Dear design office,

We build solar cell lines and need a tubular PECVD furnace that coats 182 mm silicon wafers with silicon nitride or oxynitride. We expect to sell 200 a year. Our customers buy on cost per wafer, so please aim at a build cost of 450,000 euros a machine. Pumps, gas abatement and chiller stand apart and are not included.

Each machine must coat at least 2,800 wafers an hour with a recipe that takes 40 minutes from one loading to the next. Deposition runs at up to 450 °C and about 200 Pa, and the temperature along the load must stay within ±3 °C. With the pumps shut off, the pressure may rise by 3 Pa a minute at most. Wafers outside the tubes must stay in filtered air.

A fault in one tube must not stop the others, and a tube must be changeable without taking out its neighbours. On a gas alarm, loss of exhaust, an emergency stop or a power cut, the machine must shut off the process gases and flush the tubes with nitrogen by itself.

With its doors shut, the machine may take up 9 m in length, 2.8 m in depth and 4.5 m in height, over everything that stands out, and weigh 12 tonnes. It has to come into the building in sections no longer than 4.2 m.

Our wafer loader docks at the left-hand end. It takes the boat with its centreline 500 mm behind the machine's front and its feet 370 mm above the floor, and needs at least 750 mm of the boat outside the end wall.

The factory provides 400 V three-phase, fused at 1,000 A; silane, ammonia, nitrous oxide and nitrogen on 19.05 mm weld ends; pump lines with ISO-K100 flanges at the back; 200 mm exhaust ducts above; cooling water at 4 bar and compressed air at 6 bar.

Kind regards

## Design

**How many wafers, how many tubes**

Plasma needs electrodes on both sides of a gap, so the boat is itself the electrode set: a stack of graphite plates, wired alternately to two poles. With 21 plates and nine pockets along each, the 20 gaps hold 20 × 2 × 9 = 360 wafers. Six tubes give 6 × 360 × 60/40 = 3,240 wafers an hour. Five give 2,700, which is short. Five with ten-pocket boats would reach 3,000, but every tube and stroke grows longer, and a tube out of service costs a fifth of the output instead of a sixth. I take six.

Two columns of three would make a low machine. One column, with rack, manipulator, tubes and pushers behind each other, already takes 2.47 m over its projections. A second column adds at least a heater's 551 mm and breaks the 2.8 m limit. So the tubes stand in one column, 560 apart, which leaves 10 mm between the 550 flange rims. The top of the machine comes to 3.95 m.

Lengthwise I put the loading bench (3,680), a mouth box for the tube doors (370), the furnace (2,850) and the gas cabinet (1,200) in line. The joints fall where clean air, exhausted space, heat and gas have to be parted anyway, and the longest frame stays under 4.2 m.

**Getting a boat through the mouth**

The boat must not touch the quartz. It rests on two 40 mm alumina rods, and a silicon carbide paddle carries it in, lowers it and withdraws underneath. Leaving the paddle inside would coat it in every run and need a seal round its shank. A steel paddle of the same section would be about half as stiff and more than twice as heavy.

The paddle travels 15 mm above the landing height and leaves 15 mm below it. Raised, the stack's upper edge is 131 mm out and 141 mm up from the tube's axis, a radius of 192. The ring that seats the rods in the mouth has an inner radius of 198, so 5 to 6 mm remain. A 22nd plate would leave 1 mm. That settles the plate count, and it also means that each paddle must be aligned to its own tube. Shims at three screws set height, pitch and roll; opposed screws set offset and yaw.

This decides against one travelling pusher for all tubes. It would save five sets of axes, but one alignment would have to suit six mouths, and its failure would stop everything. Each tube gets a pusher with a 3,025 stroke.

The manipulator is shared, because cost matters and it has time. A boat is due every 6.7 minutes. A full lift of 2,920 at 230 mm/s takes 13 s, so a boat's three carries, from slide to paddle, paddle to rack and rack to slide, need a few minutes at most. The rack has six tiers, one for each tube's boat to cool on. The slide travels 2,300 and puts 870 mm of the boat outside for the loader.

**Sixteen kilonewtons on each end**

Under vacuum the air presses on each tube end with π/4 × 450² × 0.101 = 16 kN. I don't want that load to go through the quartz, because it would first flatten the end-face seals and close the 1 mm gap between glass and steel. The flanges are therefore fixed to a bulkhead in front and to tail plates behind, and fourteen 40 × 60 × 4 struts hold these apart. A strut between two tubes takes a quarter of each load, 8 kN together, which is 12 MPa on the 680 mm² or so left beside a screw hole. It buckles only above 40 kN over its 2,702 length.

The quartz is 450 across with an 8 mm wall. As a long tube it would collapse at 2E/(1−ν²) × (t/d)³ ≈ 0.88 MPa, with d = 442 to the middle of the wall, over eight times the air's pressure. Each end has two FKM seals in a water-cooled 316L flange.

A hinged tube door would need over 500 mm in front of the mouth, and would lengthen the mouth box and every pusher stroke. Mine draws back 40 and slides aside 520. A 40 mm cylinder at 6 bar presses it on with 750 N, and the vacuum does the rest. Over the 458 mm seal ring, 45 mbar inside would lift the door, so a relief valve opens at 20 mbar.

**Heat and current**

Three zones let the ends of a tube be driven harder than its middle. Each takes 23 kW, or 100 A at 230 V. With the inner heaters, plasma generators, bench and cooler, the busiest phase carries 6 × 100 + 2 × 26 + 6 × 32 + 23 + 2 = 869 A. Zones of 30 kW would bring it to about 1,050 A, over the supply's fuse. A three-point thermocouple beside the boat trims the zones.

The 560 pitch leaves little room for insulation: a 15 mm fibre lining and a microporous blanket of about 15 mm. I estimate a loss of 2.5 kW per heater at 500 °C. Six make 15 kW, the generators lose about 12 more at full power, and the thyristors about 2, at some 1.2 V across each. That is 29 against the roof cooler's 30, too close for estimates: the heat has to be worked out in full, and a larger cooler fitted if it falls short.

**Gas that fails safe**

The inlet valves of silane, ammonia and nitrous oxide are held open by air and shut by springs. Nitrogen has none. A normally open valve feeds it through a separate riser and six 20 l/min orifices into the tubes' gas lines, behind the process valves. Loss of air or power therefore starts the purge. It leaves by the relief valves into the exhausted gas cabinet.

**Building 200 a year**

Most panels are needed once or twice per machine, which doesn't pay for press tools. Most sheets are laser-cut and folded; frames are sawn box section, drilled in jigs and welded. For cost, frames are coated S235, and stainless steel is kept mainly for the bench's clean side, the tubes' flanges and doors, and the gas system. Rails and racks need true seats, so their pads and the lift columns are milled in the welded bench. Mouth flanges are turned from rolled rings, which saves cutting out a 430 bore. Boat plates are milled from graphite sheet, and the quartz is resized on a glass lathe and annealed. Guides, racks, servos, paddles, heating coils, generators, vacuum valves and flow controllers are bought.

The bench is welded, coated and stood on its feet, then fitted with control gear, slide, manipulator and pushers. The mouth box follows with its tube doors. The furnace takes its heaters, then tail plates, quartz, flanges and rods, and is bolted on. After the gas cabinet, the gas lines are orbital-welded and the vacuum lines clamped. The furnace's wiring, console, glazing, bench roof and cabinet doors come last.

**Check against the brief**

- Output: met by count, 3,240 an hour against 2,800.
- 450 °C: designed for 500; to be tested, as is ±3 °C.
- 200 Pa and both films: each tube has a throttling valve, a gauge and the four gases; the pump size has to be worked out and the coating tested.
- Pressure rise: to be tested.
- Filtered air: missed at the rack. Four H14 units of 1,000 m³/h blow across the bench, but the ten fans that cool the rack draw unfiltered air from under the deck. They need filters.
- Fault in one tube: partly missed. Pusher, door, heater, generator and valves are separate, but one servo drive serves two pushers, the generators and thyristor units share one bus line, and the tube doors share another, and one air hose. The limiters of all zones report over one pair of lines, so one hot tube can stop six. Manipulator and slide are common to all. Each pusher needs its own drive, and each tube its own bus branches, door air and limiter lines, which costs money and cabinet room.
- Tube change: met. Each tail plate comes off alone, and the tube leaves through the gas cabinet's end. That needs about 3 m of free aisle there.
- Size: met with the slide in, at 8.18 m long, 2.47 m deep with the keyboard flap down, and 3.95 m high, against 9, 2.8 and 4.5. Run out, the slide reaches 0.89 m past the end wall into the loader's dock, which brings the length to 9.0 m with nothing to spare.
- Mass: budgeted at 9.4 t, but the pieces may add up to 10.6 t; to be weighed against 12.
- Sections: met, the bench is the longest at 3.77 m over its signal tower and dowels, against 4.2.
- Loader: met, at 500, 370 and 870 mm, the last against 750.
- Supply: met for current, 870 A against 1,000. Gas, pump and exhaust connections are as given, but the vent line needs one more, to an abatement that still takes gas without power or exhaust: to be agreed with the buyer. The door cylinders are sized for air at 6 bar. That water at 4 bar suffices isn't shown: the pressure drop through flanges and cooler has to be worked out.
- Safe shut-off: springs do it; to be tested. The purge is slow: a tube holds about 440 l, so 20 l/min takes 22 minutes to fill it from vacuum. After a loss of exhaust it also ends in a gas cabinet that is no longer swept. The relief valves must blow into a vent line to the abatement instead. Larger orifices have to be worked out with the narrow branch that feeds all six, and with these valves, which must pass the whole flow below 45 mbar. A stop or power cut also vents the door cylinders, so the rod locks must hold their 750 N alone: to be tested.
- Cost: not costed; parts and hours must be priced against the 450,000 euros before release. Coated steel, a shared manipulator and the absence of press tools serve it.

Three more weak spots. A paddle bends under its boat, which takes up part of the 15 mm at the far foot. The thin insulation lets the heater shells run near 120 °C by my estimate, and the lift's 30 mm cross shaft may see about 230 MPa if one pinion takes the drive's whole peak. The sag has to be worked out from the paddle's section before release, and all three need measuring on the first machine. Perforated guards must keep hands off the shells when a furnace door is open. Halving the lift drive's peak torque brings the shaft to about 115 MPa, at the price of a gentler start; fatigue at its keyway is still to be worked out.

The model that follows doesn't have these changes yet, nor the filters for the rack's fans. All of them must be in before I release it for building.

design.py (build123d, millimetres) builds the pieces and their assembly, and ends with product, the parts list, where each made piece names the folder of its shop programs. Its other words: bodies: what moves as one, the first standing still; joins: how the copies of a body hold; joints: a tree, each at 0 in the pose drawn; stops: copies that meet at the end of a range; couples: gears, screws, belts and cables; order: each copy with the way it comes from, and how far; show: about six seconds of the product at work; yearly: how many are made in a year; spec: the ratings, loads, sizes and flows of such a product; drives: what moves each axis; tools: tool points with their payload; harnesses: wires and cables with their ends, holds and runs, cut to length. Part 1 of 10:

FILE: design.py
"""Six-tube horizontal PECVD furnace for solar wafers: loading bench, mouth box, furnace and gas cabinet in one line."""

import math
from collections import defaultdict
from contextlib import contextmanager
from functools import cache, partial

from build123d import *


# ---------------------------------------------------------------- sizes: the four modules
BENCH_END, MOUTH_END, FURNACE_END, LENGTH = 3680, 4050, 6900, 8100
DEPTH, SETBACK, HEIGHT = 2200, 350, 3800  # furnace and gas cabinet stand back from the bench's front
FLOOR_GAP, SKIN, SHEET = 80, 2, 1.5  # each module is lifted by forks under its sills

# Box sections: wide, deep (posts) or high (rails), wall
SILL, CROSS, BEAM, RAIL = (120, 40, 6), (80, 80, 6), (80, 40, 3), (30, 40, 2)
POST, WIDE_POST, CORNER_POST, BAY_POST = (40, 80, 3), (60, 80, 3), (20, 80, 2), (90, 90, 3)
INNER_POST, STOP_POST, GLAZING = (80, 80, 4), (40, 40, 2), (20, 40, 1.5)
CORNER_RATIO = 1.5  # outside radius of a box section, in walls
FACE = 40  # what a rail, post or glazing bar shows from outside

SILL_TOP, BASE_TOP = FLOOR_GAP + SILL[1], FLOOR_GAP + CROSS[1]
ROOF_Z = HEIGHT - SKIN
CEILING = ROOF_Z - BEAM[1]
POST_HEIGHT, INNER_HEIGHT = CEILING - SILL_TOP, CEILING - BASE_TOP

# Openings between posts, from and to
CONTROL_BAY, NARROW_BAY, WIDE_BAY = (20, 340), (380, 1005), (1095, 3620)
MOUTH_BAY, FILLER_BAY = (3740, 4010), (4090, 4200)
FURNACE_BAYS, GAS_BAY = ((4240, 5530), (5570, 6860)), (6940, 8060)
REAR_BAYS = ((40, 1200), (1260, 2420), (2480, 3640))
FURNACE_REAR_BAYS = ((4090, 5455), (5495, 6860))
END_BAY = (200, 1645)

# Undersides of the rails
PLINTH_RAIL, MID_RAIL, HEAD_RAIL, CABINET_RAIL = 215, 1840, 3465, 1870
END_SILL, END_TRANSOM, END_HEAD = 240, 742, 3440

BENCH_CROSS_X = (0, 1220, 2410, BENCH_END - CROSS[0])
FURNACE_CROSS_X = (MOUTH_END, 4760, 6110, FURNACE_END - CROSS[0])
GAS_CROSS_X = (FURNACE_END, 7520, LENGTH - CROSS[0])
FEET_X = {"Bench": [40 + 895 * k for k in range(5)], "Mouth box": [3745, 3985], "Furnace": [4180 + 655 * k for k in range(5)], "Gas cabinet": [6935, 7950, 8055]}
FOOT_INSET, FOOT_D, FOOT_THREAD = 60, 80, 16
MODULE_BOLT_Y, MODULE_DOWEL_Y, MODULE_DOWEL, SOCKET_HOLE = (715, 2000), (620, 1900), (12, 24), 28
FLOOR_INSET, GAS_ENTRY, INTAKE_COUNT = 100, 30, (3, 2)  # the floors lap the sills from below, behind the feet
SUPPLY_ENTRIES = {(5060, 1880): (320, 320), (6760, 572): (100, 200)}  # for mains, and for water and air: middle, size

# ---------------------------------------------------------------- sizes: doors and skin
DOOR_GAP, DOOR_DEPTH, PANEL_DEPTH = 4, 30, 20
BEND_RADII = {1000: 1.5, 1900: 3, 2600: 5, 3700: 8}  # longest bend: its inside radius
RELIEF = 0.5  # how far the open corner of a pan reaches past the bends
PIVOT_D, PIVOT_HOLE, PIVOT_SHANK, PIVOT_COLLAR, PIVOT_REACH = 7, 7.3, 10, 14, 8
GLAZED_PIVOT, PAN_PIVOT = (12, 10), (17, 12)  # from the door's edge, behind its face
PANE, PANE_LAP = 4, 12
HANDLE_SPAN, HANDLE_STAND, HANDLE_ROD, HANDLE_BEND = 100, 32, 8, 14
HANDLE_CORNERS = [(0, side * HANDLE_SPAN / 2, z) for side, z in ((-1, 0), (-1, HANDLE_STAND), (1, HANDLE_STAND), (1, 0))]
HANDLE_Z = {"lower": 1035, "upper": 1984, "end": 1345}
LATCH_INSET, LATCH_DROP = 40, 45  # its spindle from the middle of a pair's seam or of a single door's stop post, and above the middle of its housing
LEAF_LIP, STOP_SHIFT = 9, 5  # a leaf's lip lies between its door and the stop post, which stands off the seam
SWITCH_SPREAD, SWITCH_THREAD = (30, 37), 18
SWITCH_NOSE, ACTUATOR = 14, (20, 6, 4)  # the thread of a door switch; its actuator: across, thick, stud
WINDOW_SCREW_PITCH = 360  # round the fixed lights of the end wall
POST_SWITCH, POST_SWITCH_AT = (12, 82), (10, 3)  # thread, length; from the middle of the stop post, behind the door's face
VENT_SLOT, VENT_PITCH, VENT_COUNT, VENT_GROUP = (82, 14), (105, 26), (10, 3), 660
NOTCH_WIDTH, NOTCH_Z = 286, 172
COVER, COVER_WINDOW, COVER_Y, COVER_SCREWS = (150, 325), (110, 240), 1755, 290
CONSOLE_X, CONSOLE_WIDTH = sum(CONTROL_BAY) / 2, 380
CONSOLE_SECTION = ((0, 1396), (-14, 1396), (-108, 1022), (-28, 840), (-28, 806), (0, 806))  # y, z: top, nose, foot
SCREEN, SCREEN_WINDOW, SCREEN_GLASS = (352, 316), (316, 280), (304, 256)
FLAP, FLAP_WINDOW, FLAP_HINGE_UP, FLAP_OPEN = (350, 166), (310, 128), 22, 66
BUTTON_PITCH, BUTTON_ROWS, SOCKET_Z, BUTTON_HOLE = 78, (1551, 1460), 669, 22.3
PILOT_LAMP_Z = 1432
TOWER_Y, TOWER_Z, TOWER_STAND, TOWER_D, TOWER_BASE, TOWER_LAMP = 70, 3345, 48, 50, 135, 48
DUCT_Z, DUCT_DEPTH = 1495, 200
DECK_Z, DECK_REAR, DECK_FOOT = 250, 1700, 30
FAN_Y, FAN_PITCH, FAN_COUNT, FAN_GROUP, FAN_HOLE = 160, 210, 5, 630, 115
EXHAUST_D, EXHAUST_HEIGHT = 200, 80
EXHAUST_TAP, TAP_RISE, TAP_HOSE_HOLE = 5, 45, 8  # a pressure tap in each collar: its thread, over the roof; the hole in the roof for its hose
MOUTH_COVER = MOUTH_END - BENCH_END - 20
DOOR_STILE, STILE_INSETS, PIVOT_PLATE = (40, 20, 2), (30, 110), (130, 24, 6)  # in the tall rear doors: from the hinged edge and the latch's
SCREW_ROWS = {"Panel screws": (5, 10, 14, 270), "Front panel screws": (4, 8, 10, 350)}  # button heads along a post or rail: size, length, count, pitch
PANEL_ROW_Z, CONTROL_ROW_Z, ROOF_SCREW_PITCH, FLANGE_SCREW = 1940, 1875, 300, 12  # the middles of the upright rows; the last: behind a pan's face
GLAZING_CLIP, CLIP_SCREW, CLIP_PITCH = (30, 12, 10, 2), (4, 6), 380  # wide, its foot beside the pane, its lip over it, and how thick that is; thread, length under the foot

# ---------------------------------------------------------------- sizes: tubes
TUBES, TUBE_PITCH, LOWEST_TUBE = 6, 560, 560  # one cover on the end wall for each pusher
TUBE_Y = 1300
TUBE_Z = [LOWEST_TUBE + TUBE_PITCH * k for k in range(TUBES)]
TUBE_ROW = [(0, TUBE_PITCH * k) for k in range(TUBES)]
TUBE_X = (MOUTH_END + FURNACE_END) / 2
QUARTZ_D, QUARTZ_WALL, QUARTZ_LENGTH = 450, 8, 3000
BULKHEAD, BULKHEAD_WIDTH, BULKHEAD_BORE, CRADLE, UPRIGHT = 12, 780, 470, 6, (60, 40, 4)
STRUT, STRUT_Z = (40, 60, 4), [LOWEST_TUBE + TUBE_PITCH * (k - 0.5) for k in range(TUBES + 1)]  # above and below each tube
TAIL_PLATE, TAIL_SCREWS, TAIL_SHIM = (752, TUBE_PITCH - 2), (364, 230), 4  # one for each tube: wide, high; its screws from its middle
HEATER_GAP = 12  # at each end, filled by a soft collar: the shell grows by up to 10
HEATER_LENGTH = FURNACE_END - MOUTH_END - 2 * (BULKHEAD + HEATER_GAP)
HEATER_D, HEATER_SHELL, END_BLOCK, END_BLOCK_BORE = 551, 3, 66, 458
LINING, LINING_PLAY = 15, 4  # the formed fibre's wall; room for parts that are out of round, on the diameter
COIL_DROP = LINING_PLAY / 2 - 0.1  # the coil lies on a film of cement
ZONES, COIL_R, COIL_WIRE, COIL_TURNS, COIL_PITCH = 3, 235.5, (3, 10), 32, 26  # flat wire: thick, wide; a zone's 47.4 m have 2.3 ohms
COIL_BORE, COIL_D, COIL_ROWS, COIL_ROW_ANGLE, COIL_LEAD = 462, 480, 6, 4, 8  # its rows of spacers: inside, outside, how many, how wide; the rod at each end of a zone
LEAD_PLATE = (24, 2)  # across, thick
ZONE_LENGTH = (HEATER_LENGTH - 2 * END_BLOCK) / ZONES
ZONE_X = [(n - (ZONES - 1) / 2) * ZONE_LENGTH for n in range(ZONES)]  # this and the next count from the heater's middle
LEAD_X = [x + side * COIL_TURNS * COIL_PITCH / 2 for x in ZONE_X for side in (-1, 1)]
TERMINAL_D, TERMINAL_RAIL, STUD_HEIGHT, STUD_LEAD = 30, (40, 18), 24, 85  # a lead-through for each rod; their rail: wide, high
TERMINAL_HOLE, PROBE_HOLE, PROBE_GAP = 40, 14, 3  # in shell and lining, wide enough for the shell's growth; from a thermocouple's tip to the quartz
PROBE_RISE = 6  # degrees: the thermocouples come out over the gas line
STUD_X = (285, 335, 385, 435, 485)  # three phases, the star point and earth, from the heater's middle
FLANGE_D, FLANGE_BORE, FLANGE_RIM_D, FLANGE_RIM, CLAMP_RING = 500, 430, 550, 16, 30
MOUTH_FLANGE, TAIL_FLANGE, TAIL_WALL = 100, 85, 30
FLANGE_CIRCLE, FLANGE_SCREWS, MOUNT_SCREWS = 526, 12, 6  # the first draw the seal up on the quartz, the others then fix the flange
FLANGE_X = (MOUTH_END - CLAMP_RING, FURNACE_END + CLAMP_RING)
MOUTH_FACE = FLANGE_X[0] - MOUTH_FLANGE
QUARTZ_ENTRY = (QUARTZ_LENGTH - FLANGE_X[1] + FLANGE_X[0]) / 2
SEAL_CORD, SEAL_GROOVE, SEAL_CONE = 8, (14, 6.2), 11.2  # the door's dovetail groove: wide at the floor, deep; the 45 degree seat round the quartz
CUSHION_BORE, CUSHION_CORD, CUSHION_GROOVE = 437, 5, 6.4
WATER_BAND = (18, 54, 4)  # from, to along the flange, thick
PORT_AT, SPOT_FACE = 78, (36, 1.5)  # gas and RF ports along the mouth flange; the flat seat of their O-rings: across, deep
PORT_R = FLANGE_D / 2 - SPOT_FACE[1]
ROD_D, ROD_Y, ROD_DROP, ROD_LENGTH, ROD_NOTCH = 40, 105, 140, 3040, (130, 8)
CONTACT_LENGTH, ROD_LEAD, ELECTRODE_SLEEVE = 80, 2.5, (15, 10.4)  # a contact slides in its rod's notch as the electrode grows by 20
SEAT_AT, SEAT, SEAT_WEB, ROD_PLAY, ROD_GROWTH = 47, 20, 17, 1, 13  # a rod grows by 12 at 500 C
ROD_PLUNGER = (6, 14)  # across, below the rod's axis
ELECTRODE_D, ELECTRODE_R, ELECTRODE_OUT, ELECTRODE_ANGLE = 10, 190, 320, 45
INNER_HEATER_D, INNER_HEATER_RISE = 16, 185
PROFILE_D, PROFILE_Y, PROFILE_EYE, SHEATH_LENGTH = 12, 188, (33, 15), 3056  # the profile thermocouple lies in front of the boat, level with its wafers
MOUTH_WINDOW, MOUTH_WALL_X = 450, BENCH_END + 12
DOOR_PLATE, DOOR_SLIDE, DOOR_PRESS, SHIELD_GAP = 20, 520, 40, 8
DOOR_SLIDE_RISE, DOOR_ARM_CRANK, DOOR_SLIDE_LENGTH, DOOR_BAR = 280, 150, 780, (60, 100, 8)
DOOR_ARM, DOOR_GUIDE, DOOR_OVERTRAVEL = 20, 120, 10  # the arm: thick; the guide: wide; the stroke that is left when the door is shut
DOOR_ROD, DOOR_ROD_Z, DOOR_ROD_STUD = 30, 105, (12, 1.25, 10)  # two rods carry the door: across, from its middle; their thread, pitch, length
DOOR_BUSH, DOOR_BUSH_Z = (40, 52), (-4, 54)  # seat and collar; from and to, over the arm's back
DOOR_SLIDE_Y, DOOR_VALVES_Y, DOOR_VALVES_DROP = TUBE_Y + DOOR_ARM_CRANK - DOOR_SLIDE / 2, TUBE_Y - DOOR_SLIDE / 2, DOOR_GUIDE / 2 + 29

# ---------------------------------------------------------------- sizes: boat
BOAT_X, BOAT_SPAN = 2450, 2000  # its middle in the bench; from foot to foot, as the rack's arms stand
PLATES, PLATE, PLATE_GAP, PLATE_Z = 21, 2, 11, (36, 246)  # heights count from the soles of the feet
POCKETS, POCKET_PITCH, POCKET_WINDOW, WAFER, WAFER_PIN, PIN_NECK = 9, 205, 166, 182, 5, 3
LOWER_TAB, UPPER_TAB, TAB_LENGTH = (36, 76), (160, 200), 40
BLOCK_WIDTH, BLOCK_UNDERSIDE, BOAT_FOOT = 286, 26, (85, 122)
BOAT_PLAY, FOOT_FLANK = 2, 30  # on paddle and hooks, each side; the feet's inner flanks lean, and centre the boat
SPACER_D, SPACER_ROD, SPACER_ROWS, SPACER_NUT = 14, 8, (52, 220), (13, 7)
SPACER_X = [(k - POCKETS / 2) * POCKET_PITCH for k in range(POCKETS + 1)]  # a rod above and below in each web
PLATE_Y = [(k - PLATES // 2) * (PLATE + PLATE_GAP) for k in range(PLATES)]
BOAT_ON, BOAT_KG = 3, 45  # the pusher that carries it, and the heaviest loaded boat

# ---------------------------------------------------------------- sizes: rack, slide, manipulator, pushers
RACK_Y, RACK_TIERS = 500, (850, 1300, 1750, 2250, 2750, 3250)
RACK_POST, RACK_POST_Y, RACK_REACH = (30, 30, 3), 50, 650
RACK_BRACKET, BRACKET_SLOT, BRACKET_CORNER, BRACKET_SLOT_AT = (200, 80, 30), (48, 20), 8, 44  # long, high, thick; its slot, which counts from the free end
RACK_ARM, RACK_ARM_Y, RACK_ARM_PLAY = (12, RACK_BRACKET[1], 40), RACK_POST_Y + RACK_POST[1] + RACK_BRACKET[2], 0.2  # thick, high at the root and at the tip; its play in the shield
RACK_CLEAT = (20, 154, 10)
SHIELD_X, SHIELD_Y, SHIELD_HOLE, SHIELD_PITCH, SHIELD_WEB = (1200, 3660), 250, 26, 72, 19  # the last: from an arm to the middle of the nearest hole
# Profile guides: rail wide, rail high, block wide, block long, height over all, holes across, holes along, block screw, rail screw
GUIDES = {25: (23, 22, 48, 84, 40, 35, 35, 6, 6), 45: (45, 38, 86, 140, 70, 60, 60, 10, 12)}
BUFFERS = {25: (20, 35, 6), 45: (40, 55, 8)}  # across, high, stud
OVERTRAVEL = {"slide": 10, "lift": 15, "reach": 6, "pusher": 10}  # from the last station to the buffer, at each end
RAIL_PITCH, RACK_PITCH = {25: 60, 45: 105}, 125  # from screw to screw (ISO 12090)
RAIL_PAD, PAD_SHOULDER = (60, 15), (10, 5)  # under a pusher's rail: wide, high
RACK_SHOULDER = (6, 4)  # under a pusher's rack: wide, high
GEAR_RACK, PINION_D, SHAFT_D = 24, 60, 20  # module 2, 30 teeth
KEYWAYS, SHAFT_FIT, SEAT_FIT = {20: (6, 3.5), 30: (8, 4)}, 0.01, 0.02  # DIN 6885: wide, deep; shafts k6, bearing seats N7
LIFT_SHAFT_D, LIFT_HUB, LIFT_BEARING = 30, 45, (55, 13, 49)  # 230 MPa if one pinion takes the drive's peak; the seat of its 6006

SLIDE_TRAVEL, SLIDE_BED, SLIDE_REST_Z = 2300, (BENCH_END, 280, 12), 370
SLIDE_RAIL_Y, SLIDE_BLOCK_X = 90, (2550, 3350)
SLIDE_BASE, SLIDE_CHEEK, SLIDE_REST = (900, 240, 10), 8, (80, 270, 20)
FOOT_GROOVE = (TAB_LENGTH + 2, 12, 8)  # across a rest: wide, deep, the depth of its leaning flanks
BALL_NUT, NUT_FLANGE, NUT_CIRCLE, NUT_BRACKET = (37, 42), (57, 38, 10), 47, (64, 12)  # across, long; across, over its flats, thick; its screws; wide, thick
PILLAR_Y, PILLAR_PITCH, PILLAR_LANE = 50, 520, 24  # the cover's pillars stand in a lane between the halves of the carriage
SCREW_D, SCREW_LEAD, SCREW_RISE, SCREW_X = 20, 40, 22, (1000, 3425)
SCREW_SUPPORT, SLIDE_BRACKET = (80, 17, 20), (110, 32, 16)  # wide, high over the screw, thick
SCREW_BEARING, SHAFT_BEARING = (28, 8, 23), (42, 12, 36)  # seats for 6001 and 6004: across, deep, bore of the shoulder
SLIDE_SPIGOT, PUSHER_SPIGOT = 50, 60  # H7 bores that centre the motors
SLIDE_FLANGE, SLIDE_SHAFT, SLIDE_TONGUE = (60, 70, 8), (14, 30), 68  # a size 60 planetary: side, screw circle, thick; its shaft; what its bracket is wide in the bed's notch
SLIDE_GEARMOTOR, SLIDE_SOCKET = (70, 90), 110  # the lengths of gearbox and servo; the servo's socket behind the flange
SENSOR_WINDOW = 16  # in the slide's cover, through which its sensor looks up at the boat
GEARBOX, GEARBOX_SHAFT, GEARBOX_RECESS = (80, 97, 70), 40, (82, 12)  # a size 80 planetary: across, long, screw circle; its shaft; its recess in the carriage

REACH = (TUBE_Y - RACK_Y) / 2
LIFT_Y = RACK_Y + REACH
COLUMN, COLUMN_SKIM = (80, 120, 10), 2  # its inner face is milled after welding
HOOK_CLEAR, HOOK_RAISE = 15, 25  # under the boat's upper blocks on the way in, over its rest on the way out
HOOK_Z = SLIDE_REST_Z + UPPER_TAB[0] - HOOK_CLEAR
LIFT_TRAVEL = RACK_TIERS[-1] + UPPER_TAB[0] + HOOK_RAISE - HOOK_Z
LIFT_PLATE, LIFT_BEAM, HOOK_LENGTH, HOOK_FINGER, HOOK_LIP = 15, (40, 60), 320, 15, 5
SHAFT_SEATS, SHAFT_RELIEF, SHAFT_LEAD = (180, 60), 0.2, (3, 0.8)  # the k6 lengths at its ends, what it is thinner between them, its lead-in
LIFT_RAIL_Y, LIFT_BLOCK_Z, LIFT_SHAFT_Y, LIFT_SHAFT_Z, LIFT_BEAM_Y = -25, (-30, 150), 80, 230, 170  # from the middle and top of the hooks
LIFT_STOP, LIFT_STOP_AT = (50, 55, 30), (35, 90, 60)  # a stop behind each column; its buffer from the column's face and the hooks' middle, the striker over the hooks
REACH_BLOCK_Y, REACH_RAIL_Z, REACH_SHAFT_Y, REACH_SHAFT_Z = -139, 28, -100, 135
COLUMN_FACE = BENCH_CROSS_X[3] + COLUMN_SKIM - BOAT_X  # this and the next two count from the boat's middle
SIDE_PLATE_FACE = COLUMN_FACE - GUIDES[25][4] - LIFT_PLATE
HOOK_PLATE_FACE = SIDE_PLATE_FACE - GUIDES[25][4] - LIFT_PLATE
CHAIN_X, CHAIN_Y, CHAIN_Z, CHAIN_R, CHAIN_SECTION, CHAIN_ENDS = 1030, 800, 575, 63, (34, 60), (695, 2370)
CHAIN_HALF, CHAIN_BRACKET = CHAIN_R + CHAIN_SECTION[0] / 2, (4, 60)  # the bracket's strip: thick, wide

PUSHER_X, PUSHER_STROKE, PADDLE_LIFT = 400, TUBE_X - BOAT_X, 30
PUSHER_BEAM, PUSHER_Y, PUSHER_DROP = (100, 200, 6), 1720, 80
PUSHER_RAIL_Z, PUSHER_BLOCK_X, PUSHER_MOTOR_X = -110, 130, -170  # heights count from the tube's axis
PUSHER_PINION_Z = PUSHER_BEAM[1] / 2 - PUSHER_DROP + PINION_D / 2
CARRIAGE, CARRIAGE_Z, HEAD, TABLE_Z, TABLE_HEIGHT = (440, 20), (-175, 171), 15, -5, 70
PADDLE_ARM, PADDLE_SOCKET, SOCKET_LENGTH = (200, 80, 10), (110, 110, 10), 400
PADDLE_JAW, JAW_SCREW_X, JAW_SCREW_Y, JAW_SEAT, PADDLE_LUG = (80, 8), 170, (-32, 24), 2, (18, 8)  # the jaw's leg and wall; the seats of its side screws: deep; a lug: long, high
LUG_WIDTH, LUG_RAMP = 6, 6  # a lug's 45 degree lead-in takes a boat that is 8 off
YAW_BAR, YAW_GAP, YAW_SCREW_X, YAW_SCREW = (120, 15), 2, (150, 182), (8, 25)  # an angle over and behind the socket: leg, wall; its screws that pull and push
YAW_SCREW_DROP, SOCKET_SCREWS, KEY_HOLE = 35, ((130, -22), (130, 22), (-130, 0)), 20  # the last lets the heads of the jaw's screws through angle and hood
HOOD, HOOD_AT, HOOD_GRIP = (500, 146, 130), (-40, 14), -200  # long, high, deep; from the socket's middle; its finger hole
HOOD_SCREWS = (120, 30)  # from the socket's middle
PADDLE_CRANK = 70  # the shank lies higher than the blade, level with the arm
PADDLE_SHANK, PADDLE_BLADE, PADDLE_WALL, PADDLE_FLARE = 79, (140, 70, 60), 8, 200  # blade: over the rims, at the keel, deep
PADDLE_REACH = BOAT_SPAN / 2 + 35
PADDLE_TOP = -ROD_DROP + ROD_D / 2 + BLOCK_UNDERSIDE + PADDLE_LIFT / 2
CARRIAGE_Y = PUSHER_Y - RAIL_PAD[1] - GUIDES[45][4] - CARRIAGE[1]  # front faces
HEAD_Y = CARRIAGE_Y - TABLE_HEIGHT - HEAD
SHANK_PLAY = (PADDLE_SOCKET[0] - 2 * PADDLE_SOCKET[2] - PADDLE_SHANK) / 2  # the shank lies on the socket's floor and back wall
YAW_BAR_Y = TUBE_Y - SHANK_PLAY + PADDLE_SOCKET[0] / 2 + YAW_GAP + YAW_BAR[1]  # its back
PUSHER_RACK_X, PUSHER_RACK_Z = PUSHER_X + PUSHER_MOTOR_X + PUSHER_STROKE / 2, PUSHER_PINION_Z - PINION_D / 2
RACK_PAD = PUSHER_Y - CARRIAGE_Y - GEARBOX_RECESS[1] - GEARBOX_SHAFT - 2  # it brings the rack out to the gearbox's short shaft
INNER_POST_Y = PUSHER_Y + PUSHER_BEAM[0]
AIR_WALL_Y = INNER_POST_Y + INNER_POST[1]

# ---------------------------------------------------------------- sizes: vacuum, gas, power and air, all
ISO_K, ISO_PIPE, ISO_WEB, ISO_ELBOW, PUMP_NECK = (130, 12), (108, 102), 3.9, 108, 80  # ISO-K100 (ISO 1609): flange, pipe, centring ring, axis to face
VALVE_LIFT, FORELINE = 30, 850
TAIL_PORTS = {"Vacuum gauge": (-150, 60), "Atmosphere gauge": (-160, -70), "Relief valve": (160, -70)}
CLAWS, CLAW, CLAW_BOLT, CLAW_CIRCLE = 4, (18, 9), 10, 142  # for each joint; a claw: wide, thick
GASES = ("silane", "ammonia", "nitrous oxide", "nitrogen")
GAS_Y, GAS_PANEL_END, MANIFOLD_X, GAS_LANE_X = 902, GAS_CROSS_X[1] + CROSS[0], 7130, 7060
VALVE_BODY, VALVE_GLAND, VALVE_TEE, VALVE_WINDOW = 78, 38, 24, (150, 80)  # over its male ends; a gland; the tee on its outlet; room for spanners in the panel
GAS_VALVE, VALVE_STEM = VALVE_TEE + 2 * VALVE_GLAND + VALVE_BODY, VALVE_TEE + VALVE_GLAND + VALVE_BODY / 2
GAS_VALVE_X = MANIFOLD_X - GAS_VALVE
FACE_SEALS = {"1/4": (14.3, 19, 20.6, 12.7), "1/2": (22.2, 27, 22.4, 14.2)}  # thread; nut across its flats, long, from its mouth to the bead
LINE_CLIP_X, LINE_CLIP, PURGE_CLAMP_Z = range(4250, 6500, 550), (16, 2, 10), (1000, 2000, 3250)  # a clip: wide, wall, its stand-off
PIPE_PLAY = 0.2  # a pipe slides in its clips as it warms
GAS_LINE, GAS_STUB, GAS_RISER, WELD_SOCKET = (9.53, 0.9), (6.35, 0.89), (19.05, 1.65), 3  # tubes: outside, wall
GAS_UNION, UNION_NUT = (16, 12, 46), FACE_SEALS["1/2"][1]  # the union's thread, its length, its height
RISER_WALL = 1.6  # the stock next to the fittings' 1.65
MANIFOLD, MFC_PITCH, MFC_BODY, MFC_GLAND = (400, 30), 80, 124, 30  # a nut goes back 19 on its gland, and is free after 12.7
MFC_LENGTH = MFC_BODY + 2 * MFC_GLAND
MFC_X = [MFC_PITCH * (k + 1) for k in range(len(GASES))]  # along the manifold
RISER_Z, SUPPLY_PART, PURGE_Z = (500, 3450), 90, 3150
MFC_AXIS, MFC_FOOT, CHECK_VALVE, SHUT_OFF = 12.7, (18, 69), 40, (50, 100)  # the controller's axis over its foot, its two screws; the inlet valve's actuator: across, reach
GAS_SHELF, RISER_CLAMP = (len(GASES) * MFC_PITCH, 36), (24, 26)  # long, its flanges; high, thick
AIR_WALL_X = (0, *[x + CROSS[0] / 2 for x in BENCH_CROSS_X[1:3]], BENCH_END - CROSS[0] / 2)
FILTER_FAN, FILTER_FAN_Z = (575, 1175, 200), (1200, 2700)
POWER_PANEL_X, POWER_PANEL_Z, GENERATOR_X, THYRISTOR_X, TRUNK_AT = (4130, 6820), (260, 3660), 4580, 5450, (5060, 1960)
ISOLATOR_Z, ISOLATOR_SHAFT, HANDLE_NECK, STRUT_CLEAR = STRUT_Z[2], 10, 40, STRUT[1] / 2 + 14  # the last: from a strut to the nearest cable tie
STRUT_SCREW_PITCH = 520  # the power panel is screwed to all seven rear struts
EARTH_BOSS, REAR_STOP_X, REAR_STOP_Z, STOP_BAND = (50, 20), (sum(MOUTH_BAY) / 2, 7020), 1400, 110
LUG, HANGER, KEY_DROP = (24, 3), (8, 14), 14  # a unit's lugs: high, thick; its hanging studs: neck, head; how far these drop in their keyholes
COOLER, PARTITION_X = (FURNACE_CROSS_X[2] - FURNACE_CROSS_X[1] - LUG[0], 700, 150), FURNACE_END - 30
SAFETY_BLOCK_Z, WATCH_Z, WATCH_HEAD, WATCH_THREAD = 3000, 3330, (60, 60, 50), 20  # the last three: gas detector and exhaust switch
STATIC_PROBE = (6, 40)  # of an exhaust switch: across, long
MOUTH_PARTITION_X, MOUTH_GATE, LITZ_GATE_Y = MOUTH_END + 42, (84, 44), 1768  # hoses and leads pass in windows that are packed with fire putty
LITZ_GATE, FEED_NOTCH, LINE_NOTCH = (72, 68), (31, 24), (20, 14)  # the notches: deep, high
PARTITION_Y = {"Front": (SETBACK + POST[1], TUBE_Y - BULKHEAD_WIDTH / 2), "Rear": (TUBE_Y + BULKHEAD_WIDTH / 2, DEPTH - POST[1])}
MOUTH_ROWS, TAIL_ROWS, ROW_EDGE = (MOUTH_END + 10, MOUTH_END + 22), (FURNACE_END - 10, FURNACE_END - 50), 9  # a partition's screws in post and upright, and from the edge of its flange
MOUTH_WATCH_Y, MOUTH_WATCH_TUBES, DUMP_VALVE_Y = 650, {"Gas detector": 5, "Exhaust switch": 4}, 730
HOSE_DROP, HOSE_HOLE, HOSE_TIES = 130, 30, (6660, 6330, 6000, 5670, 5230, 4890, 4290)  # from flange to flange, tied to the power panel between its units
GAS_PANEL_Y, MFC_TOP, GAUGE_LENGTH, ACTUATOR_R = GAS_Y + MANIFOLD[1] / 2, 125, 180, 74
GAUGE_R, GAUGE_SOCKET = (42, 18), 110  # the heads of the two gauges; their side sockets from the flange
RISER_Y = GAS_Y - MANIFOLD[1] / 2 - CHECK_VALVE - MFC_LENGTH + 2 * WELD_SOCKET - GAS_RISER[0] / 2
SHELF_DEPTH = GAS_PANEL_Y - RISER_Y - GAS_RISER[0] / 2
TUBE_TRAY, TRAY_X, TRAY_Y, TRAY_RISE = (140, 40), (4130, 6500), TUBE_Y - BULKHEAD_WIDTH / 2 - 30, 120
TRAY_DROP, TRAY_HANGER, TRAY_SCREWS = (TUBE_PITCH - STRUT[1]) / 2 - TRAY_RISE, (80, 36), (22, 22)  # under the strut above; a hanger: wide, its flange; its screws from its middle and its back
TRAY_HANGER_X, DUCT_SCREWS = range(60, TRAY_X[1] - TRAY_X[0], 750), (48, 550)  # along a tray; the service duct's screws: from its middle, pitch
SERVICE_DUCT, SERVICE_Y, SERVICE_Z, LANE_PITCH, PARTITION_UNITS_Y = (160, 80), 810, (300, 3700), 24, 590
COOLER_BRANCH = (32, 245)  # the G3/4 ports of the roof cooler on the water manifold: across their bosses, over its middle
TRAY_LANE, GATE, GATE_RISE = TRAY_RISE + 12, 60, 200  # each tube's hoses and bus go into the gas cabinet through one hole, which is packed with fire putty
SIGNAL_LANE_Y, BAND_X = TRAY_Y - 40, [x + side * sum(WATER_BAND[:2]) / 2 for x, side in zip(FLANGE_X, (-1, 1))]
DEVICE_BUS = ("Bus +24V", "GND", "CAN high", "CAN low")
COUPLE_CORES = ("control+", "control-", "limit+", "limit-")
FURNACE_BUS = ("RS485 A", "RS485 B", "GND", "Enable A", "Enable B", "Tripped")
SWITCH_TUBES, REAR_SWITCH_Z, BENCH_SWITCH_Z = (1, 3), STRUT_Z[0] + STRUT_CLEAR, 1830  # the front doors' switches stand level with the gates of the second and the fourth tube
FRONT_SWITCH_Z = [TUBE_Z[n] + GATE_RISE for n in SWITCH_TUBES]

# ---------------------------------------------------------------- sizes: control cabinet and cable ways, all
CABINET_PLATE = 3
CABINET_Y = AIR_WALL_Y + CABINET_PLATE  # the face on which the control gear stands
PANEL_Y = TUBE_Y + BULKHEAD_WIDTH / 2 + CABINET_PLATE  # and that of the power gear
DIN_RAIL, DIN_RAIL_X, POWER_ROW, CONTROL_ROW = 780, 440, 1670, 1310
POWER_DUCT_Z, SIGNAL_DUCT_Z, FAN_DUCT_Z, ROW_START = 1500, 1120, 1950, 50
TRUNK_X, TRUNK_Z, TRUNK_WIDTH, ROW_DUCT, SLOTTED_DEPTH = 1130, (200, 3700), 100, 60, 100
DRIVE_X, DRIVE_SOCKET = 900, (30, 110)  # its motor sockets: from the middle, from the plate
DRIVE_Z = [z + TUBE_PITCH / 2 - PUSHER_DROP for z in (*TUBE_Z[::2], TUBE_Z[3])]  # one between each two pushers, the last for slide and manipulator
EARTH_STUD_AT = (200, 1830)
CABLE_PORT, GROMMET_HOLE, MOTOR_CABLE, TIE_HOLE = 50, 22, 8, 6
CONSOLE_DUCT, CONSOLE_DUCT_Z, CROSS_TRAY, CEILING_DUCT, FLOOR_DUCT = (120, 40), (800, 3400), (80, 30), (140, 36), (TRUNK_WIDTH, 50)  # channels: wide, high
CONSOLE_DUCT_X, CEILING_DUCT_Y, CABLE_LEDGE = BEAM[0] + CONSOLE_DUCT[0] / 2, (330, CABINET_Y), (660, 50)
LEDGE_X, LEDGE_Z, LAMP_WINDOW_Y = 1600, MID_RAIL + FACE / 2, TUBE_Y - 70
PUSHER_CHAIN_R, PUSHER_CHAIN_Y, PUSHER_CHAIN_LEAD, CHAIN_ARM = 75, PUSHER_Y + PUSHER_BEAM[0] / 2, 50, (40, 193, 8)
TOW_X = PUSHER_X + 15 - CARRIAGE[0] / 2
CHAIN_FOOT = {"thick": 9, "tie": 12, "port": 74, "screw": 112, "end": 125}  # the fixed bracket of a pusher's chain, from the last link
REACH_CHAIN_SECTION, REACH_CHAIN_R, CHAIN_LUG, CHAIN_SHELF = (22, 16), 55, (50, 80, 4), (38, 96, 500)
REACH_CHAIN_Y = (-140, -170, 70)  # moving end, fixed end and bend from the lift's middle: the end links stay straight at the buffers
REACH_TIE, REACH_LOOP, DRIVER_TIE = (15, 45), 44, 40  # the ties at the moving ends keep off the links: beside and before the reach chain's, its cable's turn; over the lift chain's
CHAIN_CHEEK, REACH_CHEEK = (10, 25, 5), (8, 18, 4)  # of a chain's moving bracket: thick, high, screw
REACH_EAR = (24, 8, 3)  # of the reach chain's fixed bracket: long, wide, thick
REACH_CHAIN_Z = -HOOK_FINGER - CHAIN_LUG[2] - REACH_CHAIN_SECTION[0] / 2 - REACH_CHAIN_R
REACH_GLAND, SWITCH_LENGTH, DEVICE_DEPTH, SCREEN_DEPTH = (50, -38, 12), 52, 45, 50  # where leads and plugs leave these units
POLES, POLE_PITCH, TIE_PITCH, LEDGE_TIES = 24, 17.5, 300, (110, 260, 410, 560)
CONSOLE_LANE_Y, FLOOR_LANE_Z = END_BAY[0] - 12, FLOOR_GAP + 20
LAYER = {name: CABINET_Y + rise for name, rise in (("motor", 14), ("mains", 24), ("24 V", 42), ("bus", 55), ("safe", 72), ("signal", 84))}  # cables of one kind lie at one depth
HYBRID, REACH_HYBRID = "8x0.5 screened chain cable", "6x0.34 screened chain cable"
TYPE_K, TRIPLE_K = "4x0.25 screened type K thermocouple cable", "6x0.22 screened type K thermocouple cable"
LITZ = (25, 9, 67)  # the leads of the electrodes: mm2, across, amps at 20 kW and 300 V
# Cables: diameter, radius of their bends
CABLES = {
    HYBRID: (MOTOR_CABLE, 48), REACH_HYBRID: (6.5, 40), "Cat6": (6, 28), "USB cable": (4, 20), "5x6 cable": (14.8, 52), "3x6 cable": (11.8, 42), "2x10 cable": (13.6, 48),
    "3x2.5 cable": (8.6, 31), "3x1.5 cable": (7.1, 25), "2x0.75 cable": (5.6, 20), "3x0.75 cable": (5.7, 20), "4x0.75 cable": (6.4, 23),
    "3x0.25 cable": (4.3, 15), "4x0.25 cable": (4.8, 17), "5x0.25 cable": (5.2, 18), "6x0.25 cable": (5.6, 20), "10x0.25 cable": (6.9, 24), "16x0.25 cable": (8.3, 29),
    "2x0.25 cable": (4.2, 18), "4x0.25 screened cable": (5.2, 34), "4x0.5 screened cable": (6.2, 38), "8x0.25 screened cable": (6.6, 39), TYPE_K: (5.3, 34), TRIPLE_K: (5.9, 38),
    "PU hose 6x4": (6, 32), "PU hose 8x6": (8, 36), "PU hose 10x7": (10, 42), "PU hose 25x19": (25, 100), "PU hose 32x25": (32, 150),
}

# The interlock board and its 3.81 headers: x, y, the net of each pin
BOARD, BOARD_RISE, HEADER_PITCH = (220, 107.5, 1.6), 16, 3.81
DOOR_CHAIN = [("+24V", "GND"), *[(f"DOOR_A{k}", f"DOOR_B{k}") for k in range(1, 9)]]  # two channels of opposite poles, so that a short between them trips the fuse
DOOR_PINS = [net for before, after in zip(DOOR_CHAIN, DOOR_CHAIN[1:]) for pair in zip(before, after) for net in pair]
KEYS, LAMPS = ("RESET", "PAUSE", "MUTE", "AUTO", "START", "LOAD", "BOAT"), ("START", "LOAD", "ALARM", "RED", "AMBER", "GREEN", "BLUE")
PANEL_NETS = {
    "Grey button-1": ["KEY_RESET"], "Grey button-2": ["KEY_MUTE"], "Grey button-3": ["KEY_PAUSE"], "Mode selector-1": ["KEY_AUTO"],
    "Green button-1": ["KEY_START", "LAMP_START"], "Green button-2": ["KEY_LOAD", "LAMP_LOAD"], "Amber lamp-1": ["LAMP_ALARM"],
}
HEADERS = {
    "J1": (-100, 42, ["+24V_IN", "GND"]),
    "J2": (-72, -42, DOOR_PINS[:16]),
    "J3": (0, -42, DOOR_PINS[16:]),
    "J4": (72, -42, [net for nets in PANEL_NETS.values() for net in ("+24V", *nets)]),
    "J5": (-54, 42, ["+24V", "STOP_A", "GND", "STOP_B"]),
    "J6": (-27, 42, [*DOOR_CHAIN[-1], "STOP_A", "STOP_B", "KEY_RESET", "GND"]),
    "J7": (20, 42, [*[f"IN_{key}" for key in KEYS], "GND", *[f"OUT_{lamp}" for lamp in LAMPS]]),
    "J8": (92, 42, ["+24V", *[f"LAMP_{lamp}" for lamp in LAMPS[3:]]]),
    "J9": (60, 42, ["+24V", "GND", "KEY_BOAT"]),
}

# ---------------------------------------------------------------- materials and finishes
STEEL, SHEET_STEEL = "mild steel S235", "steel DC01"
SS304, SS316L, ALUMINIUM = "stainless steel 304", "stainless steel 316L", "aluminium 6061-T6"
WHITE, RED, GREY = "#e8e8e6 paint", "#8e2632 paint", "#8b8d90 paint"
BRUSHED, ANODISED, ZINC = "stainless steel", "aluminium", "zinc steel"

X, Y, Z = Vector(1, 0, 0), Vector(0, 1, 0), Vector(0, 0, 1)


def span(pair):
    return pair[1] - pair[0]


def middle(pair):
    return (pair[0] + pair[1]) / 2


def leaf_width(bay, leaves):
    return (span(bay) - (leaves + 1) * DOOR_GAP) / leaves


def leaf_height(below, above):
    """Of a door between the rails whose undersides lie at these heights."""
    return above - below - FACE - 2 * DOOR_GAP


GLAZED_HEIGHT = leaf_height(PLINTH_RAIL, MID_RAIL)
LOWER_DOOR, UPPER_DOOR = leaf_height(FLOOR_GAP, CABINET_RAIL), leaf_height(CABINET_RAIL, CEILING)
# Glazed frames: wide, high, rows of lights
GLAZED = {
    "Narrow door": (leaf_width(NARROW_BAY, 1), GLAZED_HEIGHT, 4),
    "Wide door": (leaf_width(WIDE_BAY, 2), GLAZED_HEIGHT, 4),
    "End door": (leaf_width(END_BAY, 2), leaf_height(END_TRANSOM, MID_RAIL), 2),
    "End window": (span(END_BAY), END_HEAD - MID_RAIL - FACE - SKIN, 3),
    "End light": (span(END_BAY) / 2 - FACE / 2, END_TRANSOM - END_SILL, 1),
}

# Cut list of the box sections: section, length
CUT_LIST = {
    "Bench sill": (SILL, BENCH_END),
    "Mouth box sill": (SILL, MOUTH_END - BENCH_END),
    "Furnace sill": (SILL, FURNACE_END - MOUTH_END),
    "Gas cabinet sill": (SILL, LENGTH - FURNACE_END),
    "Bench top rail": (BEAM, BENCH_END),
    "Mouth box top rail": (BEAM, MOUTH_END - BENCH_END),
    "Furnace top rail": (BEAM, FURNACE_END - MOUTH_END),
    "Gas cabinet top rail": (BEAM, LENGTH - FURNACE_END),
    "Bench cross member": (CROSS, DEPTH - 2 * SILL[0]),
    "Cabinet cross member": (CROSS, DEPTH - SETBACK - 2 * SILL[0]),
    "Bench roof beam": (BEAM, DEPTH - 2 * BEAM[0]),
    "Cabinet roof beam": (BEAM, DEPTH - SETBACK - 2 * BEAM[0]),
    "Post": (POST, POST_HEIGHT),
    "Lamp post": (POST, POST_HEIGHT),
    "Control post": (POST, POST_HEIGHT),
    "Wide post": (WIDE_POST, POST_HEIGHT),
    "Corner post": (CORNER_POST, POST_HEIGHT),
    "Bay post": (BAY_POST, POST_HEIGHT),
    "Stop post": (STOP_POST, POST_HEIGHT),
    "Front switch post": (STOP_POST, POST_HEIGHT),
    "Inner post": (INNER_POST, INNER_HEIGHT),
    "Upright": (BEAM, INNER_HEIGHT),
    "Furnace upright": (UPRIGHT, INNER_HEIGHT),
    "Left column": (COLUMN, INNER_HEIGHT),
    "Right column": (COLUMN, INNER_HEIGHT),
    "Door slide bar": (DOOR_BAR, INNER_HEIGHT),
    "Furnace strut": (STRUT, FURNACE_END - MOUTH_END - 2 * (BULKHEAD + UPRIGHT[0]) - TAIL_SHIM),
    "Control bay rail": (RAIL, span(CONTROL_BAY)),
    "Narrow bay rail": (RAIL, span(NARROW_BAY)),
    "Wide bay rail": (RAIL, span(WIDE_BAY)),
    "Mouth bay rail": (RAIL, span(MOUTH_BAY)),
    "Furnace bay rail": (RAIL, span(FURNACE_BAYS[0])),
    "Gas bay rail": (RAIL, span(GAS_BAY)),
    "Gas end rail": (RAIL, DEPTH - SETBACK - 2 * (POST[1] + DOOR_GAP)),
    "Rear door stile": (DOOR_STILE, leaf_height(FLOOR_GAP, CEILING) - 2 * (SHEET + PIVOT_PLATE[2])),
    "End rail": (RAIL, span(END_BAY)),
    "Pusher beam": (PUSHER_BEAM, BENCH_END),
    "Rack post": (RACK_POST, CEILING - DECK_Z),
    "Hook bridge": ((40, 40, 3), 2 * HOOK_PLATE_FACE),
    "Paddle arm": (PADDLE_ARM, HEAD_Y - YAW_BAR_Y),
    "Paddle socket": (PADDLE_SOCKET, SOCKET_LENGTH),
    "End window mullion": (GLAZING, (GLAZED["End window"][1] - FACE) / GLAZED["End window"][2] - FACE),
    **{f"{name} rail": (GLAZING, wide) for name, (wide, high, rows) in GLAZED.items()},
    **{f"{name} stile": (GLAZING, high) for name, (wide, high, rows) in GLAZED.items()},
    **{f"{name} bar": (GLAZING, wide - 2 * FACE) for name, (wide, high, rows) in GLAZED.items() if rows > 1},
}

SHIELD_Z = (DECK_Z, 1500, 2530, 3560)  # the seams lie between the tiers
# Sheet panels: wide, high, deep over the flanges (a flat sheet: its thickness)
PANELS = {
    "Narrow header": (span(NARROW_BAY), CEILING - HEAD_RAIL - FACE - SKIN, PANEL_DEPTH),
    "Wide header": (span(WIDE_BAY), CEILING - HEAD_RAIL - FACE - SKIN, PANEL_DEPTH),
    "Control plinth": (span(CONTROL_BAY), PLINTH_RAIL - SILL_TOP, PANEL_DEPTH),
    "Narrow plinth": (span(NARROW_BAY), PLINTH_RAIL - SILL_TOP, PANEL_DEPTH),
    "Vented plinth": (span(WIDE_BAY), PLINTH_RAIL - SILL_TOP, PANEL_DEPTH),
    "Button panel": (span(CONTROL_BAY), CEILING - CONSOLE_SECTION[0][1], PANEL_DEPTH),
    "Socket panel": (span(CONTROL_BAY), CONSOLE_SECTION[-1][1] - PLINTH_RAIL - FACE, PANEL_DEPTH),
    "Filler panel": (span(FILLER_BAY), POST_HEIGHT, PANEL_DEPTH),
    "Mouth box band": (MOUTH_COVER, STOP_BAND, SHEET),
    "Mouth box lower cover": (MOUTH_COVER, REAR_STOP_Z - STOP_BAND / 2 - SKIN - FLOOR_GAP, SHEET),
    "Mouth box upper cover": (MOUTH_COVER, ROOF_Z - REAR_STOP_Z - STOP_BAND / 2 - SKIN, SHEET),
    "Gas cabinet back": (span(GAS_BAY), POST_HEIGHT, PANEL_DEPTH),
    "Mouth box side": (SETBACK, ROOF_Z - FLOOR_GAP, SKIN),
    "Mouth wall": (DEPTH - 2 * POST[1], INNER_HEIGHT, SHEET),
    "End plinth": (DEPTH, END_SILL - FLOOR_GAP, SKIN),
    "End front strip": (END_BAY[0], ROOF_Z - END_SILL, SKIN),
    "End lower strip": (DEPTH - END_BAY[1], MID_RAIL - END_SILL, SKIN),
    "End band": (DEPTH - END_BAY[1], FACE - 2 * SKIN, SKIN),
    "End upper strip": (DEPTH - END_BAY[1], ROOF_Z - MID_RAIL - FACE, SKIN),
    "Gas end lower panel": (DEPTH - SETBACK, CABINET_RAIL + FACE / 2 - FLOOR_GAP - SKIN, SHEET),
    "Gas end upper panel": (DEPTH - SETBACK, ROOF_Z - CABINET_RAIL - FACE / 2, SHEET),
    "Bench roof": (BENCH_END, DEPTH, SKIN),
    "Mouth box roof": (MOUTH_END - BENCH_END, DEPTH, SKIN),
    "Furnace roof": (FURNACE_END - MOUTH_END, DEPTH - SETBACK, SKIN),
    "Gas cabinet roof": (LENGTH - FURNACE_END, DEPTH - SETBACK, SKIN),

    "Mouth box floor": (MOUTH_END - BENCH_END - CROSS[0], DEPTH - 2 * FLOOR_INSET, SKIN),
    "Furnace floor": (FURNACE_END - MOUTH_END - CROSS[0], DEPTH - SETBACK - 2 * FLOOR_INSET, SKIN),
    "Gas cabinet floor": (LENGTH - FURNACE_END - CROSS[0], DEPTH - SETBACK - 2 * FLOOR_INSET, SKIN),
    "Mouth bulkhead": (BULKHEAD_WIDTH, INNER_HEIGHT, BULKHEAD),
    "Tail plate": (*TAIL_PLATE, BULKHEAD),
    "Tail strip": (BULKHEAD_WIDTH, CEILING - STRUT_Z[-1], TAIL_SHIM),
    "Heater cradle": (BULKHEAD_WIDTH - 2 * FACE, INNER_HEIGHT, CRADLE),
    "Low shield": (span(SHIELD_X), span(SHIELD_Z[0:2]), PANEL_DEPTH),
    "High shield": (span(SHIELD_X), span(SHIELD_Z[1:3]), PANEL_DEPTH),
    "Pusher hood": HOOD,
    "Gas panel": (GAS_PANEL_END - FURNACE_END, INNER_HEIGHT, CABINET_PLATE),
    "Power panel": (span(POWER_PANEL_X), span(POWER_PANEL_Z), CABINET_PLATE),
    "Mounting plate": (span(AIR_WALL_X[0:2]), INNER_HEIGHT, CABINET_PLATE),
    "Air wall": (span(AIR_WALL_X[1:3]), INNER_HEIGHT, CABINET_PLATE),
    "Bench rear door": (leaf_width(REAR_BAYS[0], 1), leaf_height(FLOOR_GAP, CEILING), DOOR_DEPTH),
    "Furnace rear door": (leaf_width(FURNACE_REAR_BAYS[0], 1), leaf_height(FLOOR_GAP, CEILING), DOOR_DEPTH),
    "Isolator rear door": (leaf_width(FURNACE_REAR_BAYS[0], 1), leaf_height(FLOOR_GAP, CEILING), DOOR_DEPTH),
    **{
        f"{name} {row} {kind}": (leaf_width(bay, leaves), high, DOOR_DEPTH - SHEET * (leaves == 2 and kind == "door"))
        for name, bay, leaves in (("Mouth box", MOUTH_BAY, 1), ("Furnace", FURNACE_BAYS[0], 2), ("Gas cabinet", GAS_BAY, 2))
        for row, high in (("lower", LOWER_DOOR), ("upper", UPPER_DOOR))
        for kind in ("door", "leaf")[:leaves]  # a door has the latch, and shuts on the lip of its leaf
    },
}


def channel(wide, high):
    return [(-wide / 2, high), (-wide / 2, 0), (wide / 2, 0), (wide / 2, high)]


DECK_EDGES, DECK_LEG = (RACK_Y - SLIDE_BED[1] / 2 - 2, RACK_Y + SLIDE_BED[1] / 2 + 2), BASE_TOP - DECK_Z
HANGER_BACK, DRIVER_FRONT = LIFT_Y - COLUMN[1] / 2 - CHAIN_Y, -CHAIN_SECTION[1] / 2 - 26  # these and the next count from the loop of the lift's chain
DRIVER_X = (-CHAIN_HALF - CHAIN_BRACKET[0], BOAT_X - SIDE_PLATE_FACE - LIFT_PLATE - CHAIN_X)
# Partitions: the x of the web, its thickness, its ends in y, and the x of the screws in the flange at each of these
PARTITIONS = {
    "Front partition": (PARTITION_X, CABINET_PLATE, PARTITION_Y["Front"], TAIL_ROWS),
    "Rear partition": (PARTITION_X, CABINET_PLATE, PARTITION_Y["Rear"], TAIL_ROWS[::-1]),
    "Front mouth partition": (MOUTH_PARTITION_X, CABINET_PLATE, PARTITION_Y["Front"], MOUTH_ROWS),
    "Rear mouth partition": (MOUTH_PARTITION_X, SHEET, PARTITION_Y["Rear"], MOUTH_ROWS[::-1]),
}


def partition_section(x, thick, ends, rows):
    """A web from x = 0 with a flange at each end, toward its screws; y counts from the tubes."""
    front, rear = (row - x + math.copysign(ROW_EDGE, row - x) for row in rows)
    first, last = ends[0] - TUBE_Y + thick * (front > 0), ends[1] - TUBE_Y - thick * (rear > 0)
    return [(front, first), (thick, first), (thick, last), (rear, last)]


# Sheets of one folded section: its corners, thickness, the plane in which it lies, length
FOLDS = {
    "Wire duct": ([(60, DUCT_DEPTH), (0, DUCT_DEPTH), (0, 0), (60, 0)], SHEET, Plane.XY, CEILING - DUCT_Z),
    "Front deck": ([(DECK_EDGES[0] - DECK_FOOT, DECK_LEG), (DECK_EDGES[0], DECK_LEG), (DECK_EDGES[0], 0), (RAIL[0], 0)], SKIN, Plane.YZ.offset(CROSS[0]), WIDE_BAY[1] - CROSS[0]),
    "Rear deck": ([(DECK_REAR, DECK_LEG), (DECK_REAR, 0), (DECK_EDGES[1], 0), (DECK_EDGES[1], DECK_LEG), (DECK_EDGES[1] + DECK_FOOT, DECK_LEG)], SKIN, Plane.YZ.offset(CROSS[0]), BENCH_END - CROSS[0]),
    "Slide cover": ([(-y, -z) for y, z in channel(SLIDE_BASE[1] - 8, 22)], SKIN, Plane.YZ, SLIDE_BED[0]),
    "Console front": (CONSOLE_SECTION, SHEET, Plane.YZ.offset(SHEET - CONSOLE_WIDTH / 2), CONSOLE_WIDTH - 2 * SHEET),
    "Chain hanger": ([(BOAT_X - COLUMN_FACE - 40 - CHAIN_X, HANGER_BACK), (CHAIN_HALF, HANGER_BACK), (CHAIN_HALF, -CHAIN_SECTION[1] / 2)], CHAIN_BRACKET[0], Plane.XY.offset(-CHAIN_BRACKET[1]), CHAIN_BRACKET[1]),
    "Chain driver": ([(DRIVER_X[0], CHAIN_SECTION[1] / 2 + CHAIN_CHEEK[0] + 4), (DRIVER_X[0], DRIVER_FRONT), (DRIVER_X[1], DRIVER_FRONT), (DRIVER_X[1], 35)], CHAIN_BRACKET[0], Plane.XY.offset(-CHAIN_BRACKET[1]), CHAIN_BRACKET[1]),
    "Chain shelf": ([(0, CHAIN_SHELF[1]), (0, 0), (CHAIN_SHELF[0], 0)], 3, Plane.XY, CHAIN_SHELF[2]),
    "Console duct": (channel(*CONSOLE_DUCT), SHEET, Plane.XY, span(CONSOLE_DUCT_Z)),
    "Cross tray": (channel(*CROSS_TRAY), SHEET, Plane.XY, NARROW_BAY[1] - BEAM[0] - CONSOLE_DUCT[0]),
    "Ceiling duct": (channel(*CEILING_DUCT), SHEET, Plane.XY, span(CEILING_DUCT_Y)),
    "Floor duct": (channel(*FLOOR_DUCT), SKIN, Plane.XY, DEPTH - 2 * SILL[0]),
    **{name: (partition_section(*sizes), sizes[1], Plane.XY.offset(BASE_TOP), INNER_HEIGHT) for name, sizes in PARTITIONS.items()},
    "Tube tray": ([*channel(*TUBE_TRAY)[:3], *[(TUBE_TRAY[0] / 2 - x, TRAY_DROP) for x in (0, TRAY_HANGER[1])]], SHEET, Plane.XY, span(TRAY_X)),
    "Service duct": (channel(*SERVICE_DUCT), SHEET, Plane.XY, span(SERVICE_Z)),
    "Gas shelf": ([(0, -GAS_SHELF[1]), (0, 0), (-SHELF_DEPTH, 0), (-SHELF_DEPTH, -GAS_SHELF[1])], CABINET_PLATE, Plane.YZ.offset(-GAS_SHELF[0] / 2), GAS_SHELF[0]),
}

# Plates, whose threads are tapped right through: thickness
PLATE_STOCK = {"Slide bed": SLIDE_BED[2], "Pusher carriage": CARRIAGE[1], "Left side plate": LIFT_PLATE, "Right side plate": LIFT_PLATE, "Left hook plate": LIFT_PLATE, "Mouth bulkhead": BULKHEAD, "Tail plate": BULKHEAD, "Rail pad": RAIL_PAD[1], "Clamp ring": CLAMP_RING, "Door arm": DOOR_ARM, "Nut bracket": NUT_BRACKET[1], "Slide motor bracket": SLIDE_BRACKET[2]}
BORED_FITS = ("Pusher carriage", "Right side plate", "Screw support", "Slide motor bracket", "Paddle head", "Door arm")  # their seats stay bare

# ================================================================ features that many pieces share
pieces = {}  # name: its entry in the product
holes = defaultdict(dict)  # name: the holes that its screws and pins ask for, in the piece's coordinates
